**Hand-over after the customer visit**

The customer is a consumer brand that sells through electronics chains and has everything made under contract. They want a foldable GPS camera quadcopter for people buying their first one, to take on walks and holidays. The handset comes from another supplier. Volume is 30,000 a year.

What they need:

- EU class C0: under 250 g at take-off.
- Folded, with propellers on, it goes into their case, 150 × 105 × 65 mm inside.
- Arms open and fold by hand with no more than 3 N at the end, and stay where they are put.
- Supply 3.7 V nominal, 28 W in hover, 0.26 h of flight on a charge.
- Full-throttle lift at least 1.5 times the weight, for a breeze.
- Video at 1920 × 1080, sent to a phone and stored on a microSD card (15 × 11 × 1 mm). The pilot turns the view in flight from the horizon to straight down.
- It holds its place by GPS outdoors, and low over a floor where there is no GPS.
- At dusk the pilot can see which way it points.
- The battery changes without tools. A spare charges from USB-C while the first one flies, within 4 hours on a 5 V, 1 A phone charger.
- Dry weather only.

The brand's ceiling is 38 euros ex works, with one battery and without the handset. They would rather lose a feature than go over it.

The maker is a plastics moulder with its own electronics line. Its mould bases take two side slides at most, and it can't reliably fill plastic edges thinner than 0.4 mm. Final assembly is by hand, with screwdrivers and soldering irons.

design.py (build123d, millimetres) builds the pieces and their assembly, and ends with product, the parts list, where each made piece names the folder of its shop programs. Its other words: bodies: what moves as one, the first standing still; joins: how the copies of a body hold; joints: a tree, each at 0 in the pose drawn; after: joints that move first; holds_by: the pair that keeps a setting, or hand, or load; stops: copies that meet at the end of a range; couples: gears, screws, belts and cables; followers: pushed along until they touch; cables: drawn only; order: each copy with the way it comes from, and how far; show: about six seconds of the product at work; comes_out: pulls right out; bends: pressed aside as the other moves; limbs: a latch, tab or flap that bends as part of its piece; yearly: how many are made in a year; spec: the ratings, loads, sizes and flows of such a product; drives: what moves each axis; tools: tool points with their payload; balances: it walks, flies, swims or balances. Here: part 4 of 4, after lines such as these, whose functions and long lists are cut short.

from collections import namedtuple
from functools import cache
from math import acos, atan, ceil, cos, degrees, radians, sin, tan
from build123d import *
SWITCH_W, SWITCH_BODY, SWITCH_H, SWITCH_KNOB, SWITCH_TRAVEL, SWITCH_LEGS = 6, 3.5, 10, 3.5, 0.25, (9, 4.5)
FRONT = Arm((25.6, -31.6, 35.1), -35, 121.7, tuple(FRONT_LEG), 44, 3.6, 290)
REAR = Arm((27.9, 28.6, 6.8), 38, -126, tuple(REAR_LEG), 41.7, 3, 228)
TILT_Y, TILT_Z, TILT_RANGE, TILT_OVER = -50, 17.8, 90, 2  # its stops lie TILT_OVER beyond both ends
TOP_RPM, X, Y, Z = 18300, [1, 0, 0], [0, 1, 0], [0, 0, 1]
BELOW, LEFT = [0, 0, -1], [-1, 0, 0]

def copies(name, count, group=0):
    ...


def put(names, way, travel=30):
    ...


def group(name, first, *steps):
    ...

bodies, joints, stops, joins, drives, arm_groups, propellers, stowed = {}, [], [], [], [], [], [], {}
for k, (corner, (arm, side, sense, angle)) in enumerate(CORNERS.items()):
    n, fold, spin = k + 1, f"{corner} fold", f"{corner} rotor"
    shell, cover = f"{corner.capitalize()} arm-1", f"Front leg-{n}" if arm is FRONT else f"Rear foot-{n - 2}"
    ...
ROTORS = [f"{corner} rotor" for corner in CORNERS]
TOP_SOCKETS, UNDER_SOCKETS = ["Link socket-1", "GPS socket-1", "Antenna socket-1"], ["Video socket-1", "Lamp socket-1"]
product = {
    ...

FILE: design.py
    "order": [
        *arm_groups,
        group("camera", "Camera front-1", put(["Camera module-1", "Camera lens-1"], Y), put("Camera back-1", Y), put(copies("Camera screw", 2), Y),
              put("Tilt sector-1", LEFT, 5), put("Tilt washer-1", X, 5)),
        group("servo", ["Servo case-1", "Servo output-1"], put("Tilt sector-2", LEFT, 5)),
        group("tilt unit", "@camera", put("@servo", Y, 10)),
        group("tunnel", "Battery tunnel-1", put(["Battery plug-1", *copies("Plug blade", 4)], Z, 10), put("Riser clamp-1", X, 10), put("Riser clamp-2", LEFT, 10)),
        group("belly", "Belly cover-1", put(["Video board-1", "Video shield-1", "Card socket-1"], Z), put("Flow camera-1", Z), put(copies("Module screw", 6)[2:], Z),
              put("Antenna-1", Z), put(copies("Detent spring", 2, 1), Z)),
        group("flight board", "Flight board-1", put(["Switch body-1", "Switch plunger-1"], Z), put(TOP_SOCKETS, Z), put(UNDER_SOCKETS, BELOW),
              put("Barometer foam-1", Z), put(copies("Damper", 4), BELOW, 8), put(copies("Damper sleeve", 4), BELOW, 6)),
        group("drive board", "Drive board-1", put("Link socket-2", Z)),
        group("nose lamps", "Nose lamp board-1", put(copies("Nose LED", 2), [0, -1, 0], 10)),
        group("nose", "Nose panel-1", put(["Right eye lens-1", "Left eye lens-1"], Y), put("@nose lamps", Y), put(copies("Nose board screw", 2), Y)),
        group("battery", "Battery tray-1", put(["Cell-1", "Cell protection-1", "Battery socket-1"], Z), put("Charge board-1", Z), put(copies("Charge board screw", 2), Z),
              put("Battery lid-1", Z)),
        # the hull lies upside down until the belly cover is screwed on; all that is loose lies on the hull
        {"put": ["Hull-1"]},
        put("@tilt unit", BELOW), put(copies("Wave washer", 2, 1), BELOW), put("@rear right arm", BELOW), put("@rear left arm", BELOW),
        put("@tunnel", BELOW), put(copies("Tunnel screw", 2), BELOW), put("@belly", BELOW), put(copies("Belly screw", 4) + copies("Hinge screw", 2, 1), BELOW),
        put(copies("Detent spring", 2) + copies("Wave washer", 2), Z), put("@front right arm", Z, 50), put("@front left arm", Z, 50),
        put("@drive board", Z), put(copies("Drive board screw", 4), Z), put("@flight board", Z), put(copies("Flight board screw", 4), Z), put("@nose", Z),
        put("Compass board-1", Z), put(["GPS board-1", "GPS patch-1", "GPS shield-1"], Z), put(copies("Module screw", 2), Z),
        put("Power button-1", Z), put("Top shell-1", Z), put(copies("Top shell screw", 4) + copies("Hinge screw", 2), BELOW, 40),
        *propellers,
        put("@battery", Y, 96),
    ],
    "show": [
        {"move": {"power button": SWITCH_TRAVEL}, "seconds": 0.2},
        {"move": {"power button": 0}, "light": True, "seconds": 0.2},
        {"move": {**{rotor: 1080 for rotor in ROTORS}, "camera tilt": TILT_RANGE}, "light": True, "seconds": 1.5, "steady": True},
        {"move": {**{rotor: 1800 + stowed[rotor] for rotor in ROTORS}, "camera tilt": 0}, "light": True, "seconds": 1.5, "steady": True},
        {"move": {joint: angle for joint, angle in stowed.items() if joint not in ROTORS}, "seconds": 0.7},
        {"move": {f"rear {s} fold": abs(REAR.fold) for s in ("right", "left")}, "seconds": 1},
        {"move": {f"front {s} fold": abs(FRONT.fold) for s in ("right", "left")}, "seconds": 1},
    ],
    "spec": {"grams": 187, "size": [None, None, 58], "volts": 3.7, "watts": 28, "run_hours": 0.26},
}
